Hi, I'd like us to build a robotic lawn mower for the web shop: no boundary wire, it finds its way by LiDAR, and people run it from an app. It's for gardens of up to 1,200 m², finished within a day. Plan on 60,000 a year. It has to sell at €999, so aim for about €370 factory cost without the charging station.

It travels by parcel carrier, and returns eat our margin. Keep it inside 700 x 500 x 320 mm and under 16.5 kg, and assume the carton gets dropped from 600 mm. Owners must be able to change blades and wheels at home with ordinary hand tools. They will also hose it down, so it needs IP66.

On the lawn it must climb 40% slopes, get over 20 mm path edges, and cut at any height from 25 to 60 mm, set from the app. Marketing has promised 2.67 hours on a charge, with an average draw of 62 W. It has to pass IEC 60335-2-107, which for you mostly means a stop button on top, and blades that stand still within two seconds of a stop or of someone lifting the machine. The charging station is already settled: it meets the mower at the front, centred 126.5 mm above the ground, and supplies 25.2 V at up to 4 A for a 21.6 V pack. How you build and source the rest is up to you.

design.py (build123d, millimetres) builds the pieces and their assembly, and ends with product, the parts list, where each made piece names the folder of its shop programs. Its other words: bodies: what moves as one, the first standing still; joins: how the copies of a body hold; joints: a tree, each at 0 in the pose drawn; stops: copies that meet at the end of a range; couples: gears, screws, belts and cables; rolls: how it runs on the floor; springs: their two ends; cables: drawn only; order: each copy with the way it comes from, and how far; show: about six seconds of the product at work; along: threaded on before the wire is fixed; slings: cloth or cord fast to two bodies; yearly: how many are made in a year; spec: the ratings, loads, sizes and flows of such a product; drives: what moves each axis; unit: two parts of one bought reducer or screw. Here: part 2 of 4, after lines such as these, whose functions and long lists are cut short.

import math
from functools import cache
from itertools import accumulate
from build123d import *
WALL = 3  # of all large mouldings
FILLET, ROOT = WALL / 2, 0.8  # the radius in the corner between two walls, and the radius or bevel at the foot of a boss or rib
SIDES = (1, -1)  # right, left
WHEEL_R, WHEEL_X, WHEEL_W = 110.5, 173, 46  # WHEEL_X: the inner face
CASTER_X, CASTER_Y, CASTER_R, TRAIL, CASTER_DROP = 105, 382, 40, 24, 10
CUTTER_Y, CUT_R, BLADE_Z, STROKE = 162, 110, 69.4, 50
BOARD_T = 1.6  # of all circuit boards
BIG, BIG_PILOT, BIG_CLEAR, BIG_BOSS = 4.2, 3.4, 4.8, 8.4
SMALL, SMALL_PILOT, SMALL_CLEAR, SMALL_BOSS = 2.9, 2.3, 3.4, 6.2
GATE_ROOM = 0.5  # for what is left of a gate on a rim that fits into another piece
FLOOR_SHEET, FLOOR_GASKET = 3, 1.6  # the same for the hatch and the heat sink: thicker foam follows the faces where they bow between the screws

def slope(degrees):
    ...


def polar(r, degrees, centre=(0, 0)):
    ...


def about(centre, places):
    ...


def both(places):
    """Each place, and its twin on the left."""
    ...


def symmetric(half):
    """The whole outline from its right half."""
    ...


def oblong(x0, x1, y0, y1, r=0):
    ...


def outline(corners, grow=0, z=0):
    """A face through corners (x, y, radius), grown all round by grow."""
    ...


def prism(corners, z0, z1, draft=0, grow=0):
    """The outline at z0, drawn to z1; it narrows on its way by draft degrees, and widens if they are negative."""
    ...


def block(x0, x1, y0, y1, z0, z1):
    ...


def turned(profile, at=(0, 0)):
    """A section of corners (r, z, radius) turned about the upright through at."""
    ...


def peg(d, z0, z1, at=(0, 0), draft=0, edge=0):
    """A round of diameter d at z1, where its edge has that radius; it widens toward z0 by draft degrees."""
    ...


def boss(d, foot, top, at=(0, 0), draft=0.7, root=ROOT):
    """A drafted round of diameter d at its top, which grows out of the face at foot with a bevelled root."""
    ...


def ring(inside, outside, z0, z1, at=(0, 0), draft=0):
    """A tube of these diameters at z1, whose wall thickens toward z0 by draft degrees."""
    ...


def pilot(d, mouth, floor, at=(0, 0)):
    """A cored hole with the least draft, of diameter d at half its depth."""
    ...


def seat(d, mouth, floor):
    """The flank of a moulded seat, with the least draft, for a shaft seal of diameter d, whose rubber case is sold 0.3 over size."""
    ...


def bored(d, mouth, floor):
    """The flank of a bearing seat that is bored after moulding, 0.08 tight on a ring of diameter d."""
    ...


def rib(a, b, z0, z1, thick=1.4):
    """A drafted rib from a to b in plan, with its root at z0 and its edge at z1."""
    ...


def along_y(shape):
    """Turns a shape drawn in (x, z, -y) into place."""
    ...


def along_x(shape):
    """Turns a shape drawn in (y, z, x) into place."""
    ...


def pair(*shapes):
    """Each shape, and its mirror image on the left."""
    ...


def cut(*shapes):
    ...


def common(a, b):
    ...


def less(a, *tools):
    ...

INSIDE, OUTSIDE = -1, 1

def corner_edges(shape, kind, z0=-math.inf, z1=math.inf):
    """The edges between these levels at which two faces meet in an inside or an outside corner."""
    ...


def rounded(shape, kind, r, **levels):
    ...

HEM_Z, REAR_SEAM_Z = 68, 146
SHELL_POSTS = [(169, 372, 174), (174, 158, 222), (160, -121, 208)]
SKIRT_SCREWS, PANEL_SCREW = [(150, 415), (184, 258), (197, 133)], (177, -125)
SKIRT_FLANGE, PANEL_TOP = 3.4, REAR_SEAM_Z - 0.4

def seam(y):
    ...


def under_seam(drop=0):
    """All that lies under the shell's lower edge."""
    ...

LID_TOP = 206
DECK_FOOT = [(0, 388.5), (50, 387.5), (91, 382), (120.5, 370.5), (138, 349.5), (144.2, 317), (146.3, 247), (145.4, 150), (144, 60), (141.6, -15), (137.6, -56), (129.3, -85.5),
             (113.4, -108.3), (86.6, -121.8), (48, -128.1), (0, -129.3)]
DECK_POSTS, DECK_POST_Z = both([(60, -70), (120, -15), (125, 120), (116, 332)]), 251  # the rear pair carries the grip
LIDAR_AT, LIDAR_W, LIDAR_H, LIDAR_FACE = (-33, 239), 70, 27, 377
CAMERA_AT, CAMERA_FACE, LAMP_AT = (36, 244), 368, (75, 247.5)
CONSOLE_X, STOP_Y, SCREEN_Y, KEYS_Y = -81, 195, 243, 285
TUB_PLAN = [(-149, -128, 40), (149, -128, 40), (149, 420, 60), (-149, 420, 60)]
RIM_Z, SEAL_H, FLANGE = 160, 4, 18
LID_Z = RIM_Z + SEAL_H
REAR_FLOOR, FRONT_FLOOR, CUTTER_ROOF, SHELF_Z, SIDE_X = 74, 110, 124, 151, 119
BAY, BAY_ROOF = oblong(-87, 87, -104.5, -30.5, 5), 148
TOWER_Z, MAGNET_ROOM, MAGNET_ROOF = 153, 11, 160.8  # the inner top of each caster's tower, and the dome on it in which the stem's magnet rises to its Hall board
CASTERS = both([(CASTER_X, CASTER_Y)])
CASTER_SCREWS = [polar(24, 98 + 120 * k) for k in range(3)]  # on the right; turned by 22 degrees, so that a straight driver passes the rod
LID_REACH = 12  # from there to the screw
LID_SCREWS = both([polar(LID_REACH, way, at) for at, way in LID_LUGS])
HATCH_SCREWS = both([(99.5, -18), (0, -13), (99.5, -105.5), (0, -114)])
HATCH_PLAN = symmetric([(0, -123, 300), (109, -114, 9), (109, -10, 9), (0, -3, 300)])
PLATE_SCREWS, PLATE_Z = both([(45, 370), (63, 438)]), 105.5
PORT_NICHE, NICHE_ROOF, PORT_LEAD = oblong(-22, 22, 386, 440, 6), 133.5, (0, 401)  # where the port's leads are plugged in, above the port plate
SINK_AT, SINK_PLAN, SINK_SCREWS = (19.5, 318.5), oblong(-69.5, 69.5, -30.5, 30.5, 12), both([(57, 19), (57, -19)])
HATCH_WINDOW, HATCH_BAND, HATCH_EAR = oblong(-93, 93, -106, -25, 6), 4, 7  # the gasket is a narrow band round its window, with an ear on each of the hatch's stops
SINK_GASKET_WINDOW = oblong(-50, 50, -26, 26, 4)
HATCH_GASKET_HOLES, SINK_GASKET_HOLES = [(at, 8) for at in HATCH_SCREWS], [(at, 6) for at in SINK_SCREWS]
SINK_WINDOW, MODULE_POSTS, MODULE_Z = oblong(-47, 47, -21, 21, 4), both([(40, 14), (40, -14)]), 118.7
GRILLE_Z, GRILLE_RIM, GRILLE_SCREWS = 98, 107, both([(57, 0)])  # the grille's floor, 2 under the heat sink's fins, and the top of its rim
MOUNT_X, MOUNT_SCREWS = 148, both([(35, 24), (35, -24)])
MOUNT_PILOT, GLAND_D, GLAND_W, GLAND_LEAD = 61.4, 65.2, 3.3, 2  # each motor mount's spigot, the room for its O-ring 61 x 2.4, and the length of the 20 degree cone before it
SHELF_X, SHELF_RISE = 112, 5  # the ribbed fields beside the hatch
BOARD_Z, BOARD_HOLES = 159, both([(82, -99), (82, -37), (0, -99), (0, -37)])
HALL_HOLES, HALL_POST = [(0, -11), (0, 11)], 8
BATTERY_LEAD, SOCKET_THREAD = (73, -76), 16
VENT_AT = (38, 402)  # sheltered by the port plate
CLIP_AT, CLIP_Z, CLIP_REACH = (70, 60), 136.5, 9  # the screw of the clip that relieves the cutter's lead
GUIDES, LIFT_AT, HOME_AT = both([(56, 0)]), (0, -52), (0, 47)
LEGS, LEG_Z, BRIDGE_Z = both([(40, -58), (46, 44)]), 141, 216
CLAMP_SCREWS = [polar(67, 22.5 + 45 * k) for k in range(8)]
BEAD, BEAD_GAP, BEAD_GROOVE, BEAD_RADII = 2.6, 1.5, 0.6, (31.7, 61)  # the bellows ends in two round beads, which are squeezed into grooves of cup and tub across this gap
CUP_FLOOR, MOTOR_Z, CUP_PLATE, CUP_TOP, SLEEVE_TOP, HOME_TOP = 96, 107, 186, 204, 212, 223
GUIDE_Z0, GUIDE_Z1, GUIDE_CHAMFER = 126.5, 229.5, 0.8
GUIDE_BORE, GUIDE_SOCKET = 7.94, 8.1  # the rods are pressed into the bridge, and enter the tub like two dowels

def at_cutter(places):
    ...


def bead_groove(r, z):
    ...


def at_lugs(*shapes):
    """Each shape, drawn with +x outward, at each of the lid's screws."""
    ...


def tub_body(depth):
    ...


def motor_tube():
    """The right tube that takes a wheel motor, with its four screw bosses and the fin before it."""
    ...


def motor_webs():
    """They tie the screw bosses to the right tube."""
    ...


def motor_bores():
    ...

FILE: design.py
def tower(at, z0, z1):
    """A hollow post on the face at z0, and the way for the screw that goes up it."""
    grow = (z1 - z0) * slope(0.8)
    return boss(14, z0, z1, at, 0.8), turned([(0, z0 - 13), (4.7 + grow + 0.17, z0 - 13), (4.7, z1 - WALL), (BIG_CLEAR / 2, z1 - WALL), (BIG_CLEAR / 2, z1), (0, z1)], at)


SIDE_TAB = [(155, 113), (183, 113, 5), (188, 124, 4), (203, 126, 4), (203, 140, 4), (188, 146, 8), (182, 172, 20), (181, 249), (189.5, 251, 5), (189.5, 265, 5), (181, 267), (179, 360, 40),
            (176, 384, 20), (159, 414, 12), (147, 425, 12), (124, 437, 20), (90, 446, 2), (88, 453, 5), (74, 453, 5), (70, 445, 3), (57, 445, 4), (55, 428), (92, 428), (135, 411),
            (155, 372)]  # it carries shell, skirt and port plate
REAR_TAB = [(140, -104), (166, -104), (183, -121, 4), (183, -131, 4), (140, -133)]
TAB_RINGS, SHELF_BOSS, PITS = [SHELL_POSTS[1][:2], (174, 133), (81, 445)], (131, -91), [((141, 351), FRONT_FLOOR), ((119, -107), REAR_FLOOR + SHELF_RISE)]


def tub_ribs():
    """The ribs under the right flange, beside the cutter and beside the hatch."""
    under, shelf = RIM_Z - WALL, REAR_FLOOR + SHELF_RISE
    deep = [((147.5, y), (165.5, y)) for y in (65, 118, 131, 146, 158, 172, 222, 277, 331, 345, 358)] + [((147.5, y), (175, y)) for y in (251.5, 265)] + [((158, 114), (162, 190))]
    deep += [(polar(58.5, a, (89, 360)), polar(76.5, a, (89, 360))) for a in (34, 76)] + [((147.5, 361), (173, 364)), ((145.5, 377), (169, 381.5)), ((88.6, 419), (88.6, 444))]
    fan = [((159, 119), (182, 123)), ((159.5, 145), (186, 141)), ((159.5, 145), (183, 149.5)), ((161, 171), (180, 166.5)), ((161.5, 181), (178, 177)), ((162, 190), (176, 186)),
           ((176, 186), (187, 133)), ((187, 133), (181, 114.5)), ((181, 114.5), (158, 114.5))]
    field = [((SHELF_X - 1, y), (146.5, y)) for y in (-58, -75, -91)] + [((SHELF_X - 1, -102), (143.5, -102)), ((SHELF_BOSS[0], -46.5), (SHELF_BOSS[0], -102)), ((124, -58), (124, -75)),
                                                                         ((146.3, -46.5), (146.3, -91))]
    return [*[rib(a, b, under + 1, under - 7, 1.5) for a, b in deep], *[rib(a, b, under + 1, under - 3.4, 1.5) for a, b in fan],
            *[rib(a, b, shelf + 1, REAR_FLOOR + 0.5, 1.5) for a, b in field], *[ring(11.4, 14, under + 1, under - 3.4, at, 1) for at in TAB_RINGS],
            ring(7, 10.4, shelf + 1, REAR_FLOOR, SHELF_BOSS, 1)]


def bay_ribs():
    """The ribs that locate the battery at both ends."""
    ends = (PACK_AT[0] + CASE_END + 3.1, 88.5), (PACK_AT[0] + CASE_PLAN[0][0] - 3.1, -88.5)
    return [rib((a, y), (b, y), BAY_ROOF + 1, PACK_AT[2], 1.2) for a, b in ends for y in (-97, -38)]


def guide_sockets():
    """A round socket and one that is long across the tub, each with a lead-in."""
    (right, y), (left, _) = at_cutter(GUIDES)
    r, floor, mouth = GUIDE_SOCKET / 2, GUIDE_Z0 - 0.5, CUP_PLATE - BUSH_FLANGE - STROKE
    slot = oblong(left - r - 0.4, left + r + 0.4, y - r, y + r, r - 0.05)
    return [turned([(0, floor), (r - 0.02, floor), (r + 0.05, mouth - 1), (r + 1, mouth), (0, mouth)], (right, y)), prism(slot, floor, mouth - 1, -0.6), prism(slot, mouth - 1, mouth, -43, 0.07)]


def make_tub():
    under, roof = RIM_Z - WALL, CUTTER_ROOF + WALL
    towers = [tower((x, y), RIM_Z, z) for x, y, z in both(SHELL_POSTS)]
    blind = [(at, REAR_FLOOR, 10.5) for at in HATCH_SCREWS]  # screws from outside: place, mouth, depth
    blind += [(at, FRONT_FLOOR, 11) for at in both(about(CASTERS[0], CASTER_SCREWS))]
    blind += [(at, CUTTER_ROOF, 11) for at in at_cutter(CLAMP_SCREWS)] + [(at, PLATE_Z, 14) for at in PLATE_SCREWS[:2]]
    board_posts = [(at, BAY_ROOF + WALL, BOARD_Z) for at in BOARD_HOLES]  # place, foot, top
    board_posts += [(at, TOWER_Z + WALL, TOWER_Z + WALL + HALL_POST) for centre in CASTERS for at in about(centre, HALL_HOLES)]
    board_posts += [(CLIP_AT, roof, CLIP_Z)]
    hangers = [((x, y), seam(y)) for x, y in both(SKIRT_SCREWS)] + [(at, PANEL_TOP + 0.05) for at in both([PANEL_SCREW])]  # of skirt and rear panel
    lug = [*[boss(BIG_BOSS, foot, end, (LID_REACH, 0)) for foot, end in ((RIM_Z, LID_Z), (under, under - 10))], rib((5.6, 0), (LID_REACH - 3, 0), RIM_Z - 1, LID_Z, 1.6),
           *[rib((-2, y), (LID_REACH, y), under + 1, under - 10, 1.6) for y in (-3, 3)]]  # a boss for the lid's screw, on two ribs
    with BuildPart() as tub:
        add([tub_body(0), prism(TUB_PLAN, under, RIM_Z, 0, FLANGE)])
        fillet(corner_edges(tub.part, INSIDE), FILLET)
        # motor tubes, and a fin on each side of the cutter
        add(pair(*motor_tube(), rib((140, 62), (140, 124), CUTTER_ROOF + 1, 82, 1.8)))
        chamfer(corner_edges(tub.part, INSIDE), ROOT)
        # the flange's tabs, and the groove of the main seal
        add(pair(*[prism(tab, under, RIM_Z) for tab in (SIDE_TAB, REAR_TAB)]))
        add(prism(TUB_PLAN, RIM_Z, RIM_Z + SEAL_H, 1, 6.5))
        cut(prism(TUB_PLAN, RIM_Z, RIM_Z + 6, -1, 4.5).cut(prism(TUB_PLAN, RIM_Z, RIM_Z + 6, 1, -0.5)))
        add([*pair(*motor_webs(), *tub_ribs()), *at_lugs(*lug), rib((-70, 276), (-70, 360), FRONT_FLOOR + 1, FRONT_FLOOR - 1.2)])
        cut(rounded(tub_body(WALL), OUTSIDE, FILLET, z1=RIM_Z), *pair(along_y(prism([(SIDE_X - 1, 60), (200, 60), (200, 87.5), (SIDE_X - 1, 85.5)], -58, -48))))  # the second blunts the edge before each motor's bay
        # posts and bosses
        add([*[post for post, _ in towers],
             *[boss(BIG_BOSS, (FRONT_FLOOR if z == PLATE_Z else z) + WALL, z + deep + 2.4, at) for at, z, deep in blind],
             *[boss(BIG_BOSS + 0.2, FRONT_FLOOR, PLATE_Z, at) for at in PLATE_SCREWS[:2]],
             *[boss(SMALL_BOSS, z0, z1, at) for at, z0, z1 in board_posts],
             *[peg(MAGNET_ROOM + 2 * WALL, TOWER_Z + 1, MAGNET_ROOF + WALL, at, 1) for at in CASTERS],
             *[boss(BIG_BOSS, roof, LEG_Z, at) for at in at_cutter(LEGS)],
             *[boss(14, roof, CUP_PLATE - BUSH_FLANGE - STROKE, at, 1, FILLET) for at in at_cutter(GUIDES)],
             boss(85, roof, roof + 4, (0, CUTTER_Y), 1, FILLET),
             *[boss(BIG_BOSS, under, PLATE_Z, at, 0.6) for at in PLATE_SCREWS[2:]],
             *pair(rib((PLATE_SCREWS[2][0], 418.5), (PLATE_SCREWS[2][0], PLATE_SCREWS[2][1] - 3), under + 1, FRONT_FLOOR + 1, 1.4)),
             *[less(boss(BIG_BOSS, under, z - 1, at), under_seam()) if at[1] > 0 else boss(BIG_BOSS, under, z, at) for at, z in hangers],
             *[boss(BIG_BOSS, RIM_Z, RIM_Z + 7, at) for at in both(SKIRT_SCREWS[2:])],
             *bay_ribs()])
        # holes and openings
        cut(*pair(*motor_bores()), *[way for _, way in towers],
            *[pilot(BIG_PILOT, z - 1, z + deep, at) for at, z, deep in blind],
            *[pilot(SMALL_PILOT, z1, z0 - 0.6, at) for at, z0, z1 in board_posts],
            *[peg(MAGNET_ROOM, TOWER_Z - 1, MAGNET_ROOF, at, 1) for at in CASTERS],
            *[pilot(BIG_PILOT, LEG_Z, roof, at) for at in at_cutter(LEGS)], *guide_sockets(),
            peg(80, 110, 135, (0, CUTTER_Y), 1), bead_groove(BEAD_RADII[1], CUTTER_ROOF).translate((0, CUTTER_Y, 0)),
            *[pilot(BIG_PILOT, LID_Z, under - 7.5, at) for at in LID_SCREWS],
            *[peg(BIG_PILOT - 0.1, RIM_Z + 8, z - 1, at, 0.6) for at, z in hangers],
            *[turned([(0, 100), (BIG_PILOT / 2 - 0.12, 100), (BIG_PILOT / 2 + 0.1, 121), (2.1, 121), (2.6, RIM_Z + 1), (0, RIM_Z + 1)], at) for at in PLATE_SCREWS[2:]],
            prism(SINK_WINDOW, 105, 116).translate((*SINK_AT, 0)),
            *[peg(SMALL_CLEAR, 105, 116, at) for at in about(SINK_AT, SINK_SCREWS)], peg(12, 105, 116, VENT_AT),
            *[peg(SOCKET_THREAD + 0.2, z - 1, z + WALL + 1, at) for at, z in ((PORT_LEAD, NICHE_ROOF), (BATTERY_LEAD, BAY_ROOF))],
            *pair(*[peg(3.5, z - 1, z + 1.2, at) for at, z in PITS], *[peg(BIG_CLEAR, under - 1, RIM_Z + 1, at) for at in TAB_RINGS[1:]],
                  peg(6.8, REAR_FLOOR - 1, REAR_FLOOR + SHELF_RISE, SHELF_BOSS, 1)))
    return tub.part


def make_main_seal():
    """Silicone of 40 Shore A with a narrow crest, which the lid presses down by a fifth with about 1.7 N a mm."""
    shoulder, crest = RIM_Z + 2.5, LID_Z + 1
    with BuildPart() as seal:
        add([prism(TUB_PLAN, RIM_Z, shoulder, 0, 3.8), prism(TUB_PLAN, shoulder, crest, 25, 3.8)])
        cut(prism(TUB_PLAN, RIM_Z, shoulder, 0, 0.2), prism(TUB_PLAN, shoulder, crest, -25, 0.2))
    return seal.part


LID_GROMMETS = [(-100, 150), (-10, 262), (100, 150)]
LID_LEADS = [[((-3, 0), 3.2), ((3, 0), 1.4)], [((-3.5, 0), 4), ((1.5, 3.5), 3), ((4.5, -0.5), 2), ((1, -4.5), 1.4)], [((-3, 0), 1.4)]]  # place and diameter in each
BRACKET_Z, BRACKET_SCREWS = 215, both([(92, 304), (92, 350)])


def lid_body(depth):
    top = [(-147.8, -127, 40), (147.8, -127, 40), (147.8, 391, 62), (-147.8, 391, 62)]
    with BuildPart() as body:
        add(Solid.make_loft([outline(TUB_PLAN, -depth, LID_Z - depth / 3).outer_wire(), outline(top, -depth, LID_TOP - depth).outer_wire()], ruled=True))
        add(prism(oblong(-74, 74, 72, 230, 22), LID_TOP - 6, 238 - depth, 2, -depth))
        add(prism(oblong(-29, 29, 81, 202, 10), 232, 259 - depth, 2, -depth))
    return body.part


def make_inner_lid():
    towers = [tower(at, LID_TOP, DECK_POST_Z) for at in DECK_POSTS]
    pegs = both([(DECK_FOOT[k][0] - 6.4, DECK_FOOT[k][1]) for k in (7, 8)] + [(DECK_FOOT[1][0], DECK_FOOT[1][1] - 7.4), (DECK_FOOT[5][0] - 6.4, DECK_FOOT[5][1])])
    tip = LID_REACH + 6.5
    ear = prism([(2, -24), (tip, -8.5, 3), (tip, 8.5, 3), (2, 24)], LID_Z, LID_Z + WALL)
    slant = along_y(prism([(-24, LID_Z), (tip, LID_Z), (tip, LID_Z + 4), (-8, LID_Z + 23), (-24, LID_Z + 23)], -12, 12))
    gussets = [common(rib((-22, y), (tip - 1.6, y), LID_Z + 1, LID_Z + 24, 1.7), slant) for y in (-6.4, 6.4)]
    with BuildPart() as lid:
        add([rounded(lid_body(0), OUTSIDE, FILLET + WALL, z0=LID_TOP + 1), prism(TUB_PLAN, LID_Z, LID_Z + WALL, 0, 9.5)])
        fillet(corner_edges(lid.part, INSIDE), FILLET)
        # the flange has an ear between two gussets for each screw
        add(at_lugs(ear, *gussets))
        cut(rounded(rounded(lid_body(WALL), OUTSIDE, FILLET, z0=LID_Z), INSIDE, FILLET + WALL))
        add([*[post for post, _ in towers],
             *[boss(SMALL_BOSS, LID_TOP, BRACKET_Z, at) for at in BRACKET_SCREWS], *[peg(3.6, LID_TOP - 1, LID_TOP + 3, at, 5) for at in pegs],
             *[rib((-145.5, y), (145.5, y), LID_TOP - 1, LID_TOP - 10, 1.5) for y in (-85, -50, 20, 55, 285)]])
        cut(*[way for _, way in towers], *[peg(BIG_CLEAR, LID_Z, LID_Z + WALL, at) for at in LID_SCREWS],
            *[pilot(SMALL_PILOT, BRACKET_Z, LID_TOP - 0.6, at) for at in BRACKET_SCREWS],
            *[peg(20, LID_TOP - 5, LID_TOP + 1, at) for at in LID_GROMMETS])
    return lid.part

HATCH_Z = REAR_FLOOR - FLOOR_GASKET - WALL  # the face on which its screws bear


def make_battery_hatch():
    field = oblong(-95, 95, -105, -24, 6)
    with BuildPart() as hatch:
        add(prism(HATCH_PLAN, HATCH_Z, HATCH_Z + WALL))
        add(prism(field, HATCH_Z, HEM_Z, 50))
        cut(prism(field, HATCH_Z + WALL, HEM_Z + WALL, 50, -2), prism(oblong(-82, 82, -92, -32, 3), HEM_Z - 1, HEM_Z + 0.3))
        fin = lambda x: common(rib((x, -120 + abs(x) / 13), (x, -96), HATCH_Z + 0.5, 60, 1.5),
                               along_x(prism([(-125, 60), (-109, 60), (-96.5, 69), (-96.5, 75), (-125, 75)], -120, 120)))
        add([*[fin(x) for x in range(-84, 85, 24)], *[peg(7.6, HATCH_Z + WALL, REAR_FLOOR, at) for at in HATCH_SCREWS],
             *[peg(14.6, HATCH_Z + 0.5, HEM_Z - 0.4, at, 2) for at in HATCH_SCREWS]])
        cut(*[peg(BIG_CLEAR, 60, 80, at) for at in HATCH_SCREWS], *[peg(11.6, 60, HATCH_Z, at, 2) for at in HATCH_SCREWS])
    return hatch.part


def hatch_gasket_plan():
    """The gasket's edge: at the rear and at the front it runs from the middle screw along the window and round the corner screw."""
    quarters = []
    for way, (end, edge, _) in zip((-1, 1), HATCH_WINDOW[1:3]):
        (_, middle), (x, y) = sorted(at for at in HATCH_SCREWS if at[0] >= 0 and (at[1] - PACK_AT[1]) * way > 0)
        band, ear, r = edge + way * HATCH_BAND, way * HATCH_EAR, HATCH_EAR - 1
        quarters.append([(HATCH_EAR, middle + ear, r), (HATCH_EAR, band, 2), (x - 2 * HATCH_EAR, band, r), (x - HATCH_EAR, y + ear, r), (x + HATCH_EAR, y + ear, r),
                         (x + HATCH_EAR, y - ear, r), (end + HATCH_BAND, y - ear, 2)])
    return symmetric(quarters[0] + quarters[1][::-1])


def make_hatch_gasket():
    return flat(hatch_gasket_plan(), FLOOR_SHEET, HATCH_GASKET_HOLES, [HATCH_WINDOW])


def make_port_plate():
    plan = symmetric([(65, 361, 6), (66, 396, 25), (80, 413, 12), (89, 419, 2), (70, 458, 3)])
    trough, low = symmetric([(57, 388, 16), (61, 423, 8), (54, 431, 8), (54, 457)]), PLATE_Z - WALL
    ramp = lambda rise: along_x(prism([(380, 80), (412, 80 + rise), (462, 105 + rise), (462, 112), (380, 112)], -80, 80))
    ribs = [((x, 362.5), (x, 392)) for x in (23, 45)] + [((45, 382), (64.3, 382)), ((56, 398), (66.5, 400.5)), ((63.8, 366), (64.6, 394)), ((0, 362.2), (60, 362.2))]
    wing = [((86.5, 420.5), (73.5, 447)), ((73.5, 447), (52, 447))]
    with BuildPart() as plate:
        add(prism(plan, low, PLATE_Z))
        add([common(prism(trough, low, 94, 4), ramp(0)), rib((0, 362.5), (0, 392), low + 1, low - 3.5), *pair(*[rib(a, b, low + 1, low - 3.5) for a, b in ribs + wing]),
             *[peg(14, low + 1, low - 4, at, 1) for at in PLATE_SCREWS]])
        cut(common(prism(trough, PLATE_Z, 94 + WALL, 4, 0.2 - WALL), ramp(1.1 * WALL)), *[peg(BIG_CLEAR, 98, 110, at) for at in PLATE_SCREWS],
            *[peg(11, low - 5, low, at, 1) for at in PLATE_SCREWS])
    return plate.part


def make_heat_sink():
    top = FRONT_FLOOR - FLOOR_GASKET
    with BuildPart() as sink:
        add(prism(SINK_PLAN, top, top - WALL, 3))
        add([*[prism(oblong(11.4 * k - 1.3, 11.4 * k + 1.3, -28, 28, 1), top - WALL, 100, 3) for k in range(-5, 6)], *[peg(6.6, top - 1, 100, at, 3) for at in SINK_SCREWS],
             *pair(prism(oblong(66, 68.6, -14, 14, 1), top - WALL, 102.5, 3)), *[peg(5.6, top, FRONT_FLOOR, at, 3) for at in SINK_SCREWS], *[peg(6.2, top - 1, MODULE_Z, at, 2) for at in MODULE_POSTS],
             *[peg(SMALL_BOSS, top - 1, GRILLE_Z, at, 3) for at in GRILLE_SCREWS]])
        cut(*[peg(2.2, FRONT_FLOOR, 102, at, 1.5) for at in SINK_SCREWS], *[peg(2.2, MODULE_Z, 110.2, at, 1.5) for at in MODULE_POSTS],
            *[peg(2.2, GRILLE_Z, 105.2, at, 1.5) for at in GRILLE_SCREWS])
    return sink.part


def make_sink_gasket():
    return flat(SINK_PLAN, FLOOR_SHEET, SINK_GASKET_HOLES, [SINK_GASKET_WINDOW])


def make_sink_grille():
    """A tray round the hot heat sink, with slots under the channels between its fins and notches at their ends."""
    low, channels = GRILLE_Z - WALL, [11.4 * (k + 0.5) for k in range(-5, 5)]
    with BuildPart() as grille:
        add(prism(SINK_PLAN, GRILLE_RIM, low, 1, 3.4))
        cut(prism(SINK_PLAN, GRILLE_RIM, GRILLE_Z, 1, 1.4))
        fillet(corner_edges(grille.part, INSIDE), ROOT)
        cut(*[prism(oblong(x - 2.5, x + 2.5, y - 11.5, y + 11.5, 1), GRILLE_Z, low, 1) for x in channels for y in (-15.5, 15.5)],
            *[prism(oblong(x - 2.5, x + 2.5, -40, 40), GRILLE_RIM, GRILLE_Z + 1, 1) for x in channels],
            *[peg(SMALL_CLEAR, low, GRILLE_Z, at) for at in GRILLE_SCREWS])
    return grille.part


# ---------------------------------------------------------------- wheel drive, drawn along +z from the inner face of its flange

GEARBOX_D, GEAR_FACE, GEAR_SCREWS = 52, 0, [polar(22, 45 + 90 * k) for k in range(4)]
WHEEL_BEARING_Z, WHEEL_SEAL_Z, SHAFT_END, HEX = 5, 14.5, 58, 12
WHEEL_BEARING, WHEEL_SEAL = (17, 30), (16, 28)  # bore and outside; the shaft steps down from the bearing to the seal's track, and by a 20 degree cone to its hexagon
JOURNAL_PLAY = 0.03  # the journal slides into the bearing's inner ring and is bonded with retaining compound, so that no pressing force goes through the gearbox
WHEEL_SEAT = [(15.45, 0), (15.05, 0.4), (15.05, WHEEL_BEARING_Z - 0.6), *bored(WHEEL_BEARING[1], WHEEL_BEARING_Z, WHEEL_BEARING_Z + 7)]  # for the gearbox's pilot and the bearing
HUB_Z0, WEB_Z, DRUM_W, TYRE_R, ROOT_R = 13, 30, 40, 95, 99  # from the wheel's inner face
TEETH, SPOKES = 36, 5
CAP_SEAT, CAP_HOLE, CAP_CATCH, CAP_PLAY = 44.5, 51, 36.6, 0.2
NOTCH = [(WHEEL_R, 8), (WHEEL_R - 7, 10), (WHEEL_R - 7, 16), (WHEEL_R, 17.6)]  # in each tooth
COVER_SCREWS = [polar(76, 43 + 360 / SPOKES * k) for k in range(SPOKES)]
STAR = [(*polar(r, angle + 360 / SPOKES * k), blend) for k in range(SPOKES) for r, angle, blend in ((53, 58.5, 3), (85, 66, 9), (85, 84.5, 9))]


def make_motor_mount():
    plate, shoulder, r = oblong(-41, 41, -34.5, 34.5, 6), WHEEL_BEARING_Z + 7, MOUNT_PILOT / 2
    spigot = turned([(0, 0), (GLAND_D / 2 - 0.1, 0), (GLAND_D / 2 - 0.1, -GLAND_LEAD), (r + 0.03, -GLAND_LEAD), (r - 0.07, -11), (r - 0.6, -12), (0, -12)])
    with BuildPart() as mount:
        add(prism(plate, 0, 12, 1))
        cut(prism(plate, 12, WALL, 1, -2.4))
        fillet(corner_edges(mount.part, INSIDE), 1.2)
        add([boss(65.6, WALL, 30, draft=0.8), spigot, *[common(boss(10, WALL, 12, at), prism(plate, 0, 12, 1)) for at in MOUNT_SCREWS]])
        cut(peg(61, 31, GEAR_FACE + WALL, draft=0.8, edge=FILLET), peg(55.6, -13, GEAR_FACE, draft=1, edge=FILLET))
        add([less(boss(34.2, GEAR_FACE + WALL, 23, draft=0.6), *[peg(9.2, 0, 23, at) for at in GEAR_SCREWS]),  # its root leaves room for the sealing washers
             *[rib(polar(16.5, 90 * k), polar(31.5, 90 * k), GEAR_FACE + 2, 21, 1.4) for k in range(4)]])
        # seats of bearing 6903 and of the shaft seal, which goes in from outside
        cut(turned([(0, 0), *WHEEL_SEAT, (13, shoulder), (13, WHEEL_SEAL_Z), *seat(WHEEL_SEAL[1], 22.4, WHEEL_SEAL_Z)[::-1], (WHEEL_SEAL[1] / 2 + 0.5, 23), (0, 23)]))
        cut(*[peg(BIG_CLEAR, 13, -1, at, 0.6) for at in MOUNT_SCREWS], *[peg(4.5, 0, 8, at) for at in GEAR_SCREWS])
    return mount.part


def hexagon(across):
    return [polar(across / math.sqrt(3), 60 * k) for k in range(6)]


def rim_body():
    keys = [rib(polar(TYRE_R - 1.5, 30 * k), polar(TYRE_R + 0.9, 30 * k), WEB_Z + 1.5, 6, 3) for k in range(12)]
    return turned([(0, 0), (TYRE_R - 0.5, 0), (TYRE_R, WEB_Z + 1.5), (TYRE_R - 0.2, DRUM_W), (0, DRUM_W)]).fuse(*keys)


def make_wheel_rim():
    with BuildPart() as rim:
        add(rim_body())
        cut(peg(2 * TYRE_R - 7.6, -1, WEB_Z, draft=0.8), peg(2 * TYRE_R - 6.6, DRUM_W + 1, WEB_Z + WALL, draft=1))
        add([peg(20.6, WEB_Z + 1, HUB_Z0, draft=0.7), peg(22, WEB_Z + 1, 37, draft=1), ring(108, 112, WEB_Z + 1, 12, draft=0.7)])
        fillet([edge for edge in corner_edges(rim.part, INSIDE) if edge.is_closed], FILLET)
        add([rib(polar(9, 25 + 36 * k), polar(TYRE_R - 2.5, 25 + 36 * k), WEB_Z + 1, 13.5, 1.8) for k in range(10)])
        cut(prism(hexagon(HEX + 0.25), HUB_Z0 - 1, 33), peg(6.6, 30, 38), turned([(0, HUB_Z0), (7.6, HUB_Z0), (5.6, HUB_Z0 + 1.5), (0, HUB_Z0 + 1.5)]),
            *[peg(SMALL_CLEAR, 28, 35, at) for at in COVER_SCREWS])
    return rim.part


def tread_tooth():
    """A notched tooth of the inner row, on +x; it has draft both ways from the tread's middle."""
    tuck = lambda z: abs(z - WHEEL_W / 2) * slope(0.7)
    tip = lambda *levels: [(WHEEL_R - tuck(z), z) for z in levels]
    side = [(ROOT_R - 1.5, 0.3), *tip(1.6, NOTCH[0][1]), *NOTCH[1:3], *tip(NOTCH[3][1], WHEEL_W / 2, 28), (ROOT_R - 1.5, 31)]
    section = [(ROOT_R - 2, -6), (WHEEL_R + 1, -1.6), (WHEEL_R + 1, 1.6), (ROOT_R - 2, 6)]
    return common(along_y(prism(side, -8, 8)), Solid.make_loft([outline(section, -tuck(z), z).outer_wire() for z in (-1, WHEEL_W / 2, 40)], ruled=True))


def make_wheel_tread():
    inner = tread_tooth()
    rows = [inner, inner.mirror(Plane.XY.offset(WHEEL_W / 2))]
    with BuildPart() as tread:
        add(turned([(TYRE_R - 2, 0), (ROOT_R - 0.3, 0), (ROOT_R, WHEEL_W / 2), (ROOT_R - 0.3, WHEEL_W), (TYRE_R + 0.1, WHEEL_W), (TYRE_R - 0.1, DRUM_W),
                    (TYRE_R - 2, DRUM_W)]))
        add([rows[k % 2].rotate(Axis.Z, 360 / TEETH * k - 90) for k in range(TEETH)])
        cut(rim_body())
    return tread.part


def cover_body(depth):
    dome = turned([(0, 36), (TYRE_R - 0.5 - depth, 36), (TYRE_R - 0.7 - depth, 45.4 - depth, 1.5), (58, 47.8 - depth, 300), (0, 48.2 - depth)])
    star = Solid.make_loft([outline(STAR, grow + depth * 0.5, z - depth * 0.85).outer_wire() for grow, z in ((-8.4, 41), (2.6, 47.8))], ruled=True)
    star = star.fuse(prism(STAR, 47.8 - depth * 0.85, 50, 0, 2.6 + depth * 0.5))
    floor = turned([(0, 30), (100, 30), (100, 41 - depth), (30, CAP_SEAT - depth), (0, CAP_SEAT - depth)])
    return less(dome, less(star, floor))


def make_wheel_cover():
    with BuildPart() as cover:
        add(less(cover_body(0), peg(200, 30, DRUM_W).cut(peg(180, 30, DRUM_W))))
        cut(cover_body(2.4), peg(181, 30, 37))
        add([peg(CAP_HOLE + 3.6, CAP_SEAT - 1, CAP_CATCH, draft=1), *[peg(SMALL_BOSS, 45.4, WEB_Z + WALL, at, 0.7) for at in COVER_SCREWS]])
        cut(peg(CAP_HOLE, 50, CAP_CATCH, draft=1), *[pilot(SMALL_PILOT, WEB_Z + WALL, 44.2, at) for at in COVER_SCREWS])
    return cover.part


def make_wheel_cap():
    finger, barb = CAP_HOLE / 2 - 0.1, CAP_CATCH - CAP_PLAY
    with BuildPart() as cap:
        add(turned([(0, 49.5), (25, 49.5, 1), (27.95, 45.4), (28, CAP_SEAT), (finger, CAP_SEAT), (finger, barb), (finger + 0.5, barb - 0.2), (finger - 0.3, barb - 2.4),
                    (finger - 1.1, barb - 2.4), (finger - 1.3, 46), (finger - 2.6, 47.4), (0, 47.4)]))
        cut(*[rib(polar(finger - 3, 45 * k), polar(finger + 2, 45 * k), 33, CAP_SEAT - 0.1, 5) for k in range(8)])
    return cap.part


# ---------------------------------------------------------------- casters

ROD_D, ROD_BEND, ROD_REACH, ROD_ARM_Z, ROD_TOP, ROD_END = 8, 10, 40, 86, 156.5, -15.5
FLANGE_Z, FLANGE_TOP, BUSH_FLANGE, BUSH_BORE, ROD_CHAMFER = 103, 132, 2, 11.97, 0.5  # all but the first
CLIP, CLIP_GROOVE, CLIP_GROOVE_W = 0.9, 7, 0.95  # DIN 6799 size 7
STEM_CLIPS = [FLANGE_Z - BUSH_FLANGE - 1.6 - CLIP, FLANGE_TOP + BUSH_FLANGE + CASTER_DROP]
CASTER_BEARINGS = [-12, 10]
CASTER_SEATS = [[(11.4, mouth), *bored(22, mouth + way * 0.5, floor)] for mouth, floor,
                way in ((CASTER_BEARINGS[0], CASTER_BEARINGS[0] + 7, 1), (CASTER_BEARINGS[1] + 8, CASTER_BEARINGS[1] - 0.1, -1))]
AXLE_CLIPS = [CASTER_BEARINGS[0] - CLIP, CASTER_BEARINGS[1] + 7]
CASTER_COVER_SCREWS = [polar(26.4, 30 + 120 * k) for k in range(3)]
ROD_PATH = [(0, 0, ROD_TOP), (0, 0, ROD_ARM_Z), (ROD_REACH, 0, ROD_ARM_Z), (ROD_REACH, -TRAIL, CASTER_R), (ROD_END, -TRAIL, CASTER_R)]


def make_caster_rod():
    groove = lambda z: ring(CLIP_GROOVE, 10, z + (CLIP - CLIP_GROOVE_W) / 2, z + (CLIP + CLIP_GROOVE_W) / 2)
    with BuildPart() as rod:
        with BuildLine() as path:
            FilletPolyline(*ROD_PATH, radius=ROD_BEND)
        with BuildSketch(Plane.XY.offset(ROD_TOP)):
            Circle(ROD_D / 2)
        sweep(path=path.line)
        chamfer([face.edge() for face in rod.faces().filter_by(GeomType.PLANE)], ROD_CHAMFER)
        cut(*[groove(z) for z in STEM_CLIPS], *[along_x(groove(x).translate((-TRAIL, CASTER_R, 0))) for x in AXLE_CLIPS])
    return rod.part


def reamed(d, z0, z1, at=(0, 0)):
    """A bore that is reamed through after moulding, with a lead-in at each end."""
    r = d / 2
    return turned([(0, z0), (r + 0.5, z0), (r, z0 + 0.5), (r, z1 - 0.5), (r + 0.5, z1), (0, z1)], at)


def make_caster_flange():
    with BuildPart() as flange:
        add(turned([(0, FRONT_FLOOR), (36, FRONT_FLOOR), (35.9, FLANGE_Z), (33.8, FLANGE_Z), (33.6, FRONT_FLOOR - WALL), (0, FRONT_FLOOR - WALL)]))
        add([peg(18, FRONT_FLOOR - 1, FLANGE_Z, draft=1), peg(17.6, FRONT_FLOOR - 1, FLANGE_TOP, draft=0.7), ring(25, 29.2, FRONT_FLOOR - 1, FRONT_FLOOR + 3, draft=1),
             *[ring(9.4, 12.4, FRONT_FLOOR - 1, FLANGE_Z + 1, at, 1) for at in CASTER_SCREWS],
             *[rib(polar(8, 38 + 120 * k), polar(34.6, 38 + 120 * k), FRONT_FLOOR - 1, FLANGE_Z + 0.5, 1.5) for k in range(3)], ring(58.6, 61.4, FRONT_FLOOR - 1, FLANGE_Z + 0.5, draft=1)])
        cut(reamed(BUSH_BORE, FLANGE_Z, FLANGE_TOP))  # for two flanged bushes 8 x 12 x 12
        cut(*[peg(BIG_CLEAR, 100, 112, at) for at in CASTER_SCREWS])
    return flange.part


def caster_drum():
    return turned([(0, -17.5), (31.6, -17.5), (32.4, 0), (31.6, 20), (0, 20)])


def make_caster_wheel():
    low, high = CASTER_BEARINGS
    with BuildPart() as wheel:
        add(caster_drum())
        add(peg(36, 20, 24.5, draft=4))
        cut(peg(57.4, -18, 17.4, draft=0.8, edge=FILLET), peg(31, 17, 22, draft=4))
        add(peg(26.4, 23, low, draft=0.9))
        fillet(corner_edges(wheel.part, INSIDE), ROOT)
        add([peg(SMALL_BOSS, 18, -17.5, at, 0.6) for at in CASTER_COVER_SCREWS])
        # seats of two bearings 608
        cut(turned([(0, low), *CASTER_SEATS[0], (9.9, low + 7), (9.7, high - 0.1), *CASTER_SEATS[1][::-1], (11.55, 24.5), (0, 24.5)]))
        cut(*[pilot(SMALL_PILOT, -18, -6, at) for at in CASTER_COVER_SCREWS], *[peg(2.8, 21, -4, at, 0.8) for at in CASTER_COVER_SCREWS])
    return wheel.part


def make_caster_tyre():
    crest = lambda r: [(r - 6.2, -20), (r - 2.8, -17.2, 6), (r, -6, 40), (r, 6, 40), (r - 2.8, 17.2, 6), (r - 6.2, 20)]
    groove = common(block(36, 42, -1.1, 1.1, -12, 12), less(peg(90, -13, 13), turned([(0, -20), *crest(CASTER_R - 0.8), (0, 20)])))
    with BuildPart() as tyre:
        add(turned([(31.5, -17.5), (31.9, -17.5), (32, -20), *crest(CASTER_R), (31.5, 20)]))
        cut(caster_drum(), *[groove.rotate(Axis.Z, 360 / 28 * (k + 0.5)) for k in range(28)])
    return tyre.part


def make_caster_cover():
    with BuildPart() as cover:
        add(turned([(0, -23.5), (17.6, -23.5, 1), (18.6, -21), (31.55, -20.4), (31.6, -17.5), (16.4, -17.5), (15.8, -21), (0, -21)]))
        cut(block(31.6 - GATE_ROOM, 33, -10, 10, -24, -17))  # a flat keeps its gate off the tyre
        cut(*[turned([(0, -17), (SMALL_CLEAR / 2, -17), (SMALL_CLEAR / 2, -19), (3.6, -19), (3.7, -24), (0, -24)], at) for at in CASTER_COVER_SCREWS])
    return cover.part


# ---------------------------------------------------------------- cutter, drawn about its own axis at the top of its stroke

BLADES, BLADE_CIRCLE, BLADE_L, BLADE_W, BLADE_T, BLADE_HOLE, BLADE_BEVEL, BLADE_LAND = 6, 87.5, 36, 19, 0.6, 5.7, 20, 0.1
BLADE_PIVOTS = [polar(BLADE_CIRCLE, 90 + 360 / BLADES * k) for k in range(BLADES)]
BLADE_TIP = CUT_R - BLADE_CIRCLE
BLADE_PLAN = [(BLADE_TIP - BLADE_L, -3.5, 0.5), (-5, -BLADE_W / 2, 0.5), (BLADE_TIP, -BLADE_W / 2, 0.5), (BLADE_TIP, BLADE_W / 2, 0.5), (-5, BLADE_W / 2, 0.5),
              (BLADE_TIP - BLADE_L, 3.5, 0.5)]
SHOULDER_D, SHOULDER_H, BLADE_SCREW_L, BLADE_HEAD, BLADE_HEAD_H = 5.5, 1, 7, 9, 2.6
BLADE_SCREW_HEAD = [(0, BLADE_HEAD_H), (3.2, BLADE_HEAD_H), (BLADE_HEAD / 2, 1.4), (BLADE_HEAD / 2, 0), (SHOULDER_D / 2, 0), (SHOULDER_D / 2, -SHOULDER_H)]
BLADE_SCREW_BLANK, BLADE_RELIEF, BLADE_THREAD_END, RECESS_FLOOR = 3.55, 3.1, -SHOULDER_H - 1, 0.6  # M4
BLADE_RECESS = symmetric([(0.5, -2.2), (0.5, -0.9), (0.9, -0.5), (2.2, -0.5), (2.2, 0.5), (0.9, 0.5), (0.5, 0.9), (0.5, 2.2)])
DISC_R, DISC_Z, DISH = 101, BLADE_Z + SHOULDER_H, 6
HUB_SCREWS = [polar(18, 90 + 120 * k) for k in range(3)]
HUB_Z, HUB_D, HUB_H, HUB_LEAD, SPIGOT_D, SPIGOT_H = DISC_Z + DISH + WALL, 44, 7, 0.3, 16, 3
COLLAR_D, COLLAR_H, POCKET_D, POCKET_Z = 20, 14, 12.5, 0.4  # the hub's collar runs inside the cup's boss and shields the seal; its end screw lies in the pocket, where the disc keeps it from backing out
CUTTER_SEAL, STUB_D, STUB_FLAT = (12, 22), 8, 3.5  # the motor's shaft, and its end with one flat, on which the hub is drawn against the shoulder
MOTOR_SCREWS, CARRIER_SCREWS = [polar(22, 45 + 90 * k) for k in range(4)], [polar(23.5, 90 * k) for k in range(4)]
CARRIER_PLAN, CARRIER_T, SEAL_BOSS = symmetric([(104, -62, 10), (119, -28, 20), (119, 62, 12)]), 3, 27.6  # the plate that shuts the bellows and backs the guard
GUARD_SCREWS, GUARD_PEGS = both([(85, 44), (85, -44)]), both([(70, 0)])
PEG_HOLE, PEG_TRAVEL = 5.4, 0.8  # the guard's right peg stands in a round hole, and its left in a slot that takes up the moulding's shrinkage
CARRIER_HOLES = [((0, 0), SEAL_BOSS + 0.4), *[(at, BIG_CLEAR) for at in CARRIER_SCREWS], *[(at, 5.4) for at in GUARD_SCREWS], (GUARD_PEGS[0], PEG_HOLE)]
CARRIER_SLOT = [(GUARD_PEGS[1][0] + x, y, r) for x, y, r in oblong(-PEG_HOLE / 2 - PEG_TRAVEL, PEG_HOLE / 2 + PEG_TRAVEL, -PEG_HOLE / 2, PEG_HOLE / 2, 2.5)]
GUARD_Z, GUARD_TOP, GUARD_HALF, GUARD_TEETH = 58, CUP_FLOOR - BEAD_GAP - CARRIER_T, 141, (84, 110)
NUT_SCREWS = about(LIFT_AT, [polar(8, 45 + 90 * k) for k in range(4)])
LIFT_SCREWS = about(LIFT_AT, both([(15.5, 15.5), (15.5, -15.5)]))  # NEMA 17
HOME_HOLES = about(HOME_AT, [(y, x) for x, y in HALL_HOLES])


def make_blade():
    edge, run = BLADE_W / 2, BLADE_T / slope(BLADE_BEVEL)
    with BuildPart() as blade:
        add(prism(BLADE_PLAN, 0, BLADE_T))
        cut(peg(BLADE_HOLE, 0, BLADE_T), *[along_x(prism([(side * (edge + run), BLADE_LAND - BLADE_T), (side * (edge - run), BLADE_LAND + BLADE_T),
                                                          (side * (edge + run), BLADE_LAND + BLADE_T)], -20, 30)) for side in SIDES])
    return blade.part


def make_blade_screw():
    neck = BLADE_RELIEF / 2
    with BuildPart() as screw:
        add(turned([*BLADE_SCREW_HEAD, (neck, -SHOULDER_H), (neck, BLADE_THREAD_END), (2, BLADE_THREAD_END), (2, 0.3 - BLADE_SCREW_L), (1.8, -BLADE_SCREW_L),
                    (0, -BLADE_SCREW_L)]))
        cut(prism(BLADE_RECESS, BLADE_HEAD_H, RECESS_FLOOR))
    return screw.part


def make_cutting_disc():
    z, dish = DISC_Z, DISC_Z + DISH
    with BuildPart() as disc:
        add(turned([(0, dish - WALL), (9.6, dish - WALL), (10.2, dish), (35, dish, 3), (41, z + 0.4, 3), (DISC_R - 0.3, z + 0.4), (DISC_R, z + 6), (DISC_R - 2.3, z + 6),
                    (DISC_R - 2.5, z + 3.2), (42.2, z + 3.2, 2), (36.2, dish + WALL, 4),
                    (SPIGOT_D / 2 + 0.5, dish + WALL), (SPIGOT_D / 2 + 0.1, dish + WALL - 0.4), (SPIGOT_D / 2 + 0.1, dish - 0.4), (0, dish - 0.4)]))
        add([*[peg(10.4, z + 1, z + 9, at, 1) for at in BLADE_PIVOTS], *[peg(20, z + 1, z, at) for at in BLADE_PIVOTS],
             *[rib(polar(41, 90 + 60 * k), polar(BLADE_CIRCLE - 4, 90 + 60 * k), z + 2, z + 6, 1.6) for k in range(BLADES)]])
        cut(*[peg(5, z, z + 7, at) for at in BLADE_PIVOTS], *[peg(4.5, z, dish + 4, at) for at in HUB_SCREWS])
    return disc.part


def stub_section(z0, z1, grow=0):
    """The round with one flat, by which the cutter motor drives the hub."""
    return common(peg(STUB_D + 2 * grow, z0, z1), block(-STUB_D, STUB_D, -STUB_FLAT - grow, STUB_D, z0, z1))


def make_disc_hub():
    r, spigot, collar, pocket, mouth = HUB_D / 2, SPIGOT_D / 2, COLLAR_D / 2, POCKET_D / 2, STUB_D / 2 + HUB_LEAD
    with BuildPart() as hub:
        add(turned([(pocket, -SPIGOT_H), (spigot - 0.5, -SPIGOT_H), (spigot, 0.5 - SPIGOT_H), (spigot, 0), (r - 0.3, 0), (r, 0.3), (r, HUB_H - 0.3), (r - 0.3, HUB_H),
                    (collar, HUB_H), (collar, COLLAR_H - 0.5), (collar - 0.5, COLLAR_H), (mouth, COLLAR_H), (mouth - 1, COLLAR_H - 1), (mouth - 1, POCKET_Z), (pocket, POCKET_Z)]))
        cut(stub_section(POCKET_Z, COLLAR_H), *[peg(4, 0, HUB_H, at) for at in HUB_SCREWS])
    return hub.part


def make_carrier_plate():
    return flat(CARRIER_PLAN, CARRIER_T, CARRIER_HOLES, [CARRIER_SLOT])


def make_guard():
    walls = symmetric([(106, -86), (GUARD_HALF, -22, 30), (GUARD_HALF, 124)])
    way = lambda x, z, grow: outline(symmetric([(x - 46, -110), (x, -23, 25), (x, 160)]), grow, z).outer_wire()
    pocket = lambda depth: Solid.make_loft([way(132.8, GUARD_Z - 1, depth), way(121 - depth * 0.35, GUARD_TOP - WALL + depth * 1.4, depth)], ruled=True)
    runner = lambda depth, front: along_x(prism([(-100, GUARD_Z), (front - 1, GUARD_Z, 12), (front, 110), (-100, 110)], -160, 160, 0, -depth))
    body = lambda depth: common(prism(walls, GUARD_Z, GUARD_TOP + depth, -1, -depth), runner(depth, 123.5))
    mound = lambda depth: Solid.make_loft([outline(oblong(x, 150, y0, y1, r), -depth * 0.8, z + depth).outer_wire()
                                           for x, y0, y1, r, z in ((79, 89, 103, 4, 76), (63, 67, 111, 12, GUARD_TOP))], ruled=True)
    dam, hollow = common(mound(0), pocket(2.4)), common(mound(2.6), block(0, 133, 0, 140, 70, 100))
    tooth = lambda x: common(prism([(x - 4.5, 94), (x + 4.5, 94), (x + 1.2, 125), (x - 1.2, 125)], GUARD_Z, GUARD_TOP, -0.7), runner(0, 125.5))
    core = lambda x: less(prism([(x - 2.6, 96), (x + 2.6, 96), (x + 1.2, 112), (x - 1.2, 112)], GUARD_Z, 86, 0.6), dam)
    with BuildPart() as guard:
        add(body(0))
        cut(rounded(less(body(2.8), pocket(WALL)), OUTSIDE, 0.5, z1=GUARD_TOP))  # the runners' troughs narrow to 1.4
        cut(rounded(pocket(0), OUTSIDE, FILLET, z0=GUARD_TOP - WALL - 1), prism(symmetric([(60, 94, 10), (76, 108), (120, 108), (120, 140)]), 82, 100))
        add(pair(dam, *map(tooth, GUARD_TEETH)))
        cut(*pair(hollow, *map(core, GUARD_TEETH)))
        add([turned([(0, GUARD_TOP), (2.6, GUARD_TOP), (2.55, GUARD_TOP + 2.2), (2, GUARD_TOP + 2.8), (0, GUARD_TOP + 2.8)], at) for at in GUARD_PEGS])
        cut(peg(62, 85, 100), *[peg(BIG_CLEAR, 85, 100, at) for at in GUARD_SCREWS])  # ISO 273 coarse for M4
    return guard.part


def make_motor_cup():
    top, floor, seal_floor = CUP_PLATE + WALL, MOTOR_Z - WALL, CUP_FLOOR + 7
    (x, _), r = GUIDES[0], CUTTER_SEAL[1] / 2
    arms = [*pair(prism([(26, -22), (x, -10), (x, 10), (26, 22)], CUP_PLATE, top)), block(-14.5, 14.5, LIFT_AT[1], -26, CUP_PLATE, top), block(-6.5, 6.5, 24, HOME_AT[1], CUP_PLATE, top)]
    # two splayed walls close a box between each sleeve and the cup, so that a push on the guard can't twist its arm
    walls = [*[(polar(33.5, 32 * side), (x, 7.2 * side)) for side in SIDES], ((12.6, -31), (12.6, LIFT_AT[1] - 3))]
    with BuildPart() as cup:
        add([peg(68, CUP_PLATE + 1, CUP_FLOOR, draft=0.9), peg(70.4, CUP_PLATE + 1, CUP_TOP, draft=0.7)])
        add([peg(78, CUP_PLATE, top), *[peg(d, CUP_PLATE, top, at) for at, d in [*[(at, 21) for at in GUIDES], (LIFT_AT, 30), (HOME_AT, 14)]], *arms])
        fillet([edge for edge in corner_edges(cup.part, INSIDE) if edge.is_closed], FILLET)
        add([boss(11.6, top, HOME_TOP, HOME_AT, root=0.6), *[boss(17.6, top, SLEEVE_TOP, at) for at in GUIDES], *pair(*[rib(a, b, top - 1, CUP_TOP, 2) for a, b in walls])])
        cut(peg(62, CUP_TOP + 1, MOTOR_Z, draft=0.9, edge=ROOT), peg(58.6, CUP_FLOOR - 1, floor, draft=1, edge=ROOT), bead_groove(BEAD_RADII[0], CUP_FLOOR))
        # under the floor: the seal's boss, which centres the carrier plate, and blind bosses for that plate's screws
        add([boss(SEAL_BOSS, floor, GUARD_TOP, draft=0.8), *[boss(BIG_BOSS, floor, CUP_FLOOR - BEAD_GAP, at) for at in CARRIER_SCREWS],
             *[rib(polar(13, 90 * k), polar(30, 90 * k), floor + 1, CUP_FLOOR + 1, 1.8) for k in range(4)]])
        cut(turned([(0, GUARD_TOP), (r + 0.6, GUARD_TOP), (r + 0.5, CUP_FLOOR - 1), *seat(2 * r, CUP_FLOOR, seal_floor), (8, seal_floor), (8, MOTOR_Z - 2.1), (r, MOTOR_Z - 2.1),
                    (r, MOTOR_Z - 0.5), (r + 0.5, MOTOR_Z), (0, MOTOR_Z)]))
        cut(*[peg(4.5, floor, MOTOR_Z, at) for at in MOTOR_SCREWS], *[pilot(BIG_PILOT, CUP_FLOOR - BEAD_GAP, floor + 1.2, at) for at in CARRIER_SCREWS])
        cut(*[reamed(BUSH_BORE, CUP_PLATE, SLEEVE_TOP, at) for at in GUIDES])
        cut(peg(10.4, 180, 192, LIFT_AT), *[peg(3.4, 180, 192, at) for at in NUT_SCREWS], peg(8.2, HOME_TOP - 3, HOME_TOP, HOME_AT),
            peg(6.8, CUP_PLATE - 1, HOME_TOP - 5, HOME_AT, 0.7))
    return cup.part


def make_lift_bridge():
    top, foot = BRIDGE_Z + WALL, LEG_Z - 2.5
    plan = symmetric([(50, -76, 12), (67, -8, 10), (67, 8, 10), (56, 58, 12)])
    with BuildPart() as bridge:
        add(prism(plan, BRIDGE_Z, top))
        add([*[peg(13, BRIDGE_Z + 1, foot, at, 0.8) for at in LEGS], *[peg(13.5, BRIDGE_Z + 1, SLEEVE_TOP + BUSH_FLANGE, at) for at in GUIDES],
             *[peg(13.5, top - 1, GUIDE_Z1, at, 1) for at in GUIDES], *pair(rib((27, 0), (GUIDES[0][0] - 6, 0), top - 1, top + 6, 1.8)),
             *[peg(SMALL_BOSS, top - 1, top + HALL_POST, at, 0.7) for at in HOME_HOLES], *pair(rib((27, -72), (27, 50), top - 1, top + 6, 1.8))])
        fillet(corner_edges(bridge.part, INSIDE), ROOT)
        # each foot is a funnel that finds its boss in the tub
        cut(*[turned([(0, foot), (5.3, foot), (BIG_BOSS / 2 + 0.3, LEG_Z), (BIG_CLEAR / 2, LEG_Z), (BIG_CLEAR / 2, LEG_Z + WALL), (4.5, LEG_Z + WALL), (5.6, top), (0, top)], at) for at in LEGS],
            *[reamed(GUIDE_BORE, SLEEVE_TOP + BUSH_FLANGE, GUIDE_Z1, at) for at in GUIDES],
            prism(oblong(-21, 21, -24, 32, 10), 210, 225), peg(22.2, 210, 225, LIFT_AT), peg(13.5, 210, 225, HOME_AT), *[peg(3.4, 210, 225, at) for at in LIFT_SCREWS],
            *[pilot(SMALL_PILOT, top + HALL_POST, top - 0.6, at) for at in HOME_HOLES])
    return bridge.part


def make_guide_rod():
    with BuildPart() as rod:
        Cylinder(ROD_D / 2, GUIDE_Z1 - GUIDE_Z0, align=(Align.CENTER, Align.CENTER, Align.MIN))
        chamfer(rod.edges().filter_by(GeomType.CIRCLE), GUIDE_CHAMFER)
    return rod.part


FOLDS, FOLD_IN, FOLD_OUT, BELLOWS_T = 3, 38.5, 52, 1.4


def bellows_line():
    """The middle of its wall, from the lip under the cup to the flange under the tub."""
    low, high = CUP_FLOOR - BEAD_GAP / 2, CUTTER_ROOF - BEAD_GAP / 2
    pitch = (high - low - 4.6) / (2 * FOLDS)
    folds = [((FOLD_IN, FOLD_OUT)[k % 2] + 3.5 * (k == 2 * FOLDS), low + 1.2 + pitch * k) for k in range(1, 2 * FOLDS + 1)]
    return [(BEAD_RADII[0], low), (FOLD_IN - 2, low), *folds, (folds[-1][0], high), (BEAD_RADII[1], high)]


def make_bellows():
    with BuildPart() as bellows:
        with BuildSketch(Plane.XZ):
            with BuildLine():
                Polyline(*bellows_line())
                offset(amount=BELLOWS_T / 2)
            make_face()
            with Locations(*about((0, BEAD_GROOVE / 2), [bellows_line()[0], bellows_line()[-1]])):
                Circle(BEAD / 2)
        revolve(axis=Axis.Z)
    return bellows.part


def make_clamp_ring():
    top = CUTTER_ROOF - BEAD_GAP
    with BuildPart() as clamp:
        add(ring(109, 149, top - WALL, top))
        add([ring(145, 148.6, top - WALL, top - WALL - 4, draft=1), *[peg(8.6, top, CUTTER_ROOF, at) for at in CLAMP_SCREWS]])
        cut(*[peg(BIG_CLEAR, 110, 130, at) for at in CLAMP_SCREWS])
    return clamp.part

# ---------------------------------------------------------------- battery, contacts, bracket and boards

CELL_PITCH, CELL_L, CELL_SHOULDER, PACK_AT, STRIP = 20, 65, 63.8, (-22.5, -67.5, 106.2), 0.3
CELLS = [(CELL_PITCH * (i - 2.5), CELL_PITCH * (j - 1)) for i in range(6) for j in range(3)]
PACK_HALF, PAD, PAD_PLAN = CELL_PITCH + 10.7, 4, oblong(-58, 58, -5, 5, 4)  # the pads are squeezed by a quarter and more
TIE_X, TIE_Y, TIE_SEAT = 2 * CELL_PITCH, CELL_PITCH / 2, CELL_L / 2 - 2  # the posts between the cells, by which the two holders are screwed together
PROTECTION, PROTECTION_Z, PACK_TERMINALS = oblong(-56, 56, -28, 28, 2), 31.5, 54  # the protection board lies in clips of both holders, 2.3 clear of the cells
CASE_WALL, CASE_LID_WALL, CASE_END, CASE_SEAM, CASE_ROOF, CASE_LEAD, CASE_DRAFT, CASE_STEP = 1.6, 2, 72, 29, 37.4, 12, 1, 1.2
GROMMET_SEAT = 12  # case and lid close on the grommet's waist, and squeeze it by a ninth
CASE_FILLET = 0.7  # round floor and roof
CASE_FLARE = (CASE_SEAM + PACK_HALF) * slope(CASE_DRAFT)  # from its floor to its seam
CASE_PLAN, PACK_LEADS = oblong(-61, CASE_END, -33.9, 33.9, 0.8), [((-3.2, 0), 2.8), ((0, 0), 1.4), ((3.2, 0), 2.8)]
BUSBAR, END_BUSBAR = (16, 5), (6, 3)  # half width, holes
BUSBAR_HALF, TAB_W, TAB_FLATS, TAB_R = 24.5, 6, [32.6, 12], 0.5
BUSBARS_X, END_BUSBARS_X = [CELL_PITCH * k for k in range(-2, 3)], [CELL_PITCH * 2.5 * side for side in SIDES]
CONTACT_W, CONTACT_T, CONTACT_R, CONTACT_CORNER = 10, 0.5, 1, 1.5
CONTACT_FLATS, CONTACT_BENDS, CONTACT_HOLE = [16, 29, 8], [60, -50], 5  # the foot with its hole, the leaf, the tip
BRACKET_HALF, BRACKET_FRONT, BRACKET_DEPTH, BRACKET_LIP, BRACKET_T, BRACKET_CORNER = 100, 366, 70, 12, 2, 4
SENSOR_SCREWS = [(LIDAR_AT[0] + x, y) for x in (-26, 26) for y in (326, 358)] + [(CAMERA_AT[0] + x, 352) for x in (-10, 10)] + [(LAMP_AT[0], y) for y in (346, 358)]
MAIN_BOARD, BOARD_OPENING = oblong(-108, 108, -116, -8, 3), (BATTERY_LEAD, 19)  # the battery's connector stands in the opening
SOCKETS = {"battery": (98, -72), "thermistor": (72, -93), "charge": (12, -109), "left wheel": (-22, -17), "right wheel": (22, -17), "cutter": (60, -17), "lift": (-64, -14),
           "computer": (-102, -32), "display": (-102, -58), "left caster": (-72, -111), "right caster": (-61, -111), "home": (-50, -111), "dock": (-24, -111)}  # on the main board
KEY_SOCKETS = {"main": (CONSOLE_X + 40, 259), "strip": (CONSOLE_X + 40, 247), "speaker": (CONSOLE_X + 40, 239), "screen": (CONSOLE_X - 38, SCREEN_Y)}
HALL_SOCKET = (-5, 0)
KEY_BOARD = [(CONSOLE_X + x, y, 2) for x, y in symmetric([(8.5, 185.5), (8.5, 220), (44, 220), (44, 308)])]
HALL_BOARD = oblong(-9, 9, -15.5, 15.5, 2)


def make_cell_holder():
    frame, middle, clip_top = oblong(-60.7, 60.7, -PACK_HALF, PACK_HALF, 10.7), CELL_L / 2, PROTECTION_Z + BOARD_T + 1.3
    through, tapped_posts = ([(side * TIE_X, way * TIE_Y) for way in SIDES] for side in SIDES)
    with BuildPart() as holder:
        add(prism(frame, -1.2, 0))
        cut(prism(oblong(-58, 58, -26, 26, 4), -1.2, 0), *[block(x - 3.5, x + 3.5, -35, 35, -1.2, 0) for x in BUSBARS_X + END_BUSBARS_X])
        cut(along_x(prism([(-PACK_HALF, -1.2), (CASE_FILLET - PACK_HALF, -1.2), (-PACK_HALF, CASE_FILLET - 1.2)], -65, 65)))  # a bevel that clears the corner of the case's floor
        add([*[peg(20.9, 0, 9, at, 1.4) for at in CELLS], *[peg(15, 0, 9, at) for at in through + tapped_posts]])
        # posts, and the clips and end stops of the protection board
        add([*[peg(8.4, 0, middle, at, 0.7) for at in through], *[peg(8.4, 0, middle - 9.5, at, 0.7) for at in tapped_posts],
             *[peg(SMALL_BOSS - 0.4, middle - 10, middle, at, 0.7) for at in tapped_posts],
             *[prism(oblong(x - 1.1, x + 1.1, 29.6, clip_top), 0, 9, 0.6) for x in (-30, -10, 10, 30)], *pair(rib((56.9, 26.5), (56.9, clip_top - 1), 0, 9, 1.2))])
        cut(*[pilot(18.7, 9, 0, at) for at in CELLS], prism(oblong(-40, 40, PROTECTION_Z, PROTECTION_Z + BOARD_T), middle - PROTECTION[2][1] - 0.1, 9, -0.6),
            *[peg(5.9, 0, TIE_SEAT, at, 0.6) for at in through], *[peg(SMALL_CLEAR, TIE_SEAT, middle, at) for at in through],
            *[peg(5.9, 0, middle - 11, at, 0.6) for at in tapped_posts], *[pilot(SMALL_PILOT, middle, middle - 11, at) for at in tapped_posts])
    return holder.part


def grommet_seat():
    return along_x(peg(GROMMET_SEAT, CASE_END - 2, CASE_END + 4, (CASE_LEAD, CASE_SEAM)))


def case_body(z, depth, r):
    """The solid from the case's seam to a floor or roof at z, with an edge of radius r, whose sides lie depth inside the case."""
    return rounded(prism(CASE_PLAN, CASE_SEAM, z, CASE_DRAFT, CASE_FLARE + CASE_WALL - depth), OUTSIDE, r, z0=z - 1, z1=z + 1)


def case_half(end, wall):
    """The battery's case from its seam to the inside of its floor or roof at end, with side walls of that thickness."""
    return less(case_body(end + math.copysign(CASE_WALL, end), 0, CASE_FILLET + CASE_WALL), case_body(end, wall, CASE_FILLET))


def case_step(play=0):
    """The outside of the lid's tongue, or with play the rebate that takes it."""
    return prism(CASE_PLAN, CASE_SEAM, CASE_SEAM - CASE_STEP - 4 * play, 3, CASE_FLARE + 0.7 + play)


def make_battery_case():
    with BuildPart() as case:
        add(case_half(-PACK_HALF, CASE_WALL))
        stops = [rib((61.6, side * 25), (61.6, side * 34.9), -PACK_HALF - 0.5, 12, 0.9) for side in SIDES]  # of the cell holders
        add([common(stop, case_body(-PACK_HALF - 1, CASE_WALL / 2, CASE_FILLET)) for stop in stops])
        fillet(corner_edges(case.part, INSIDE), 0.4)
        cut(case_step(0.05), grommet_seat())
    return case.part
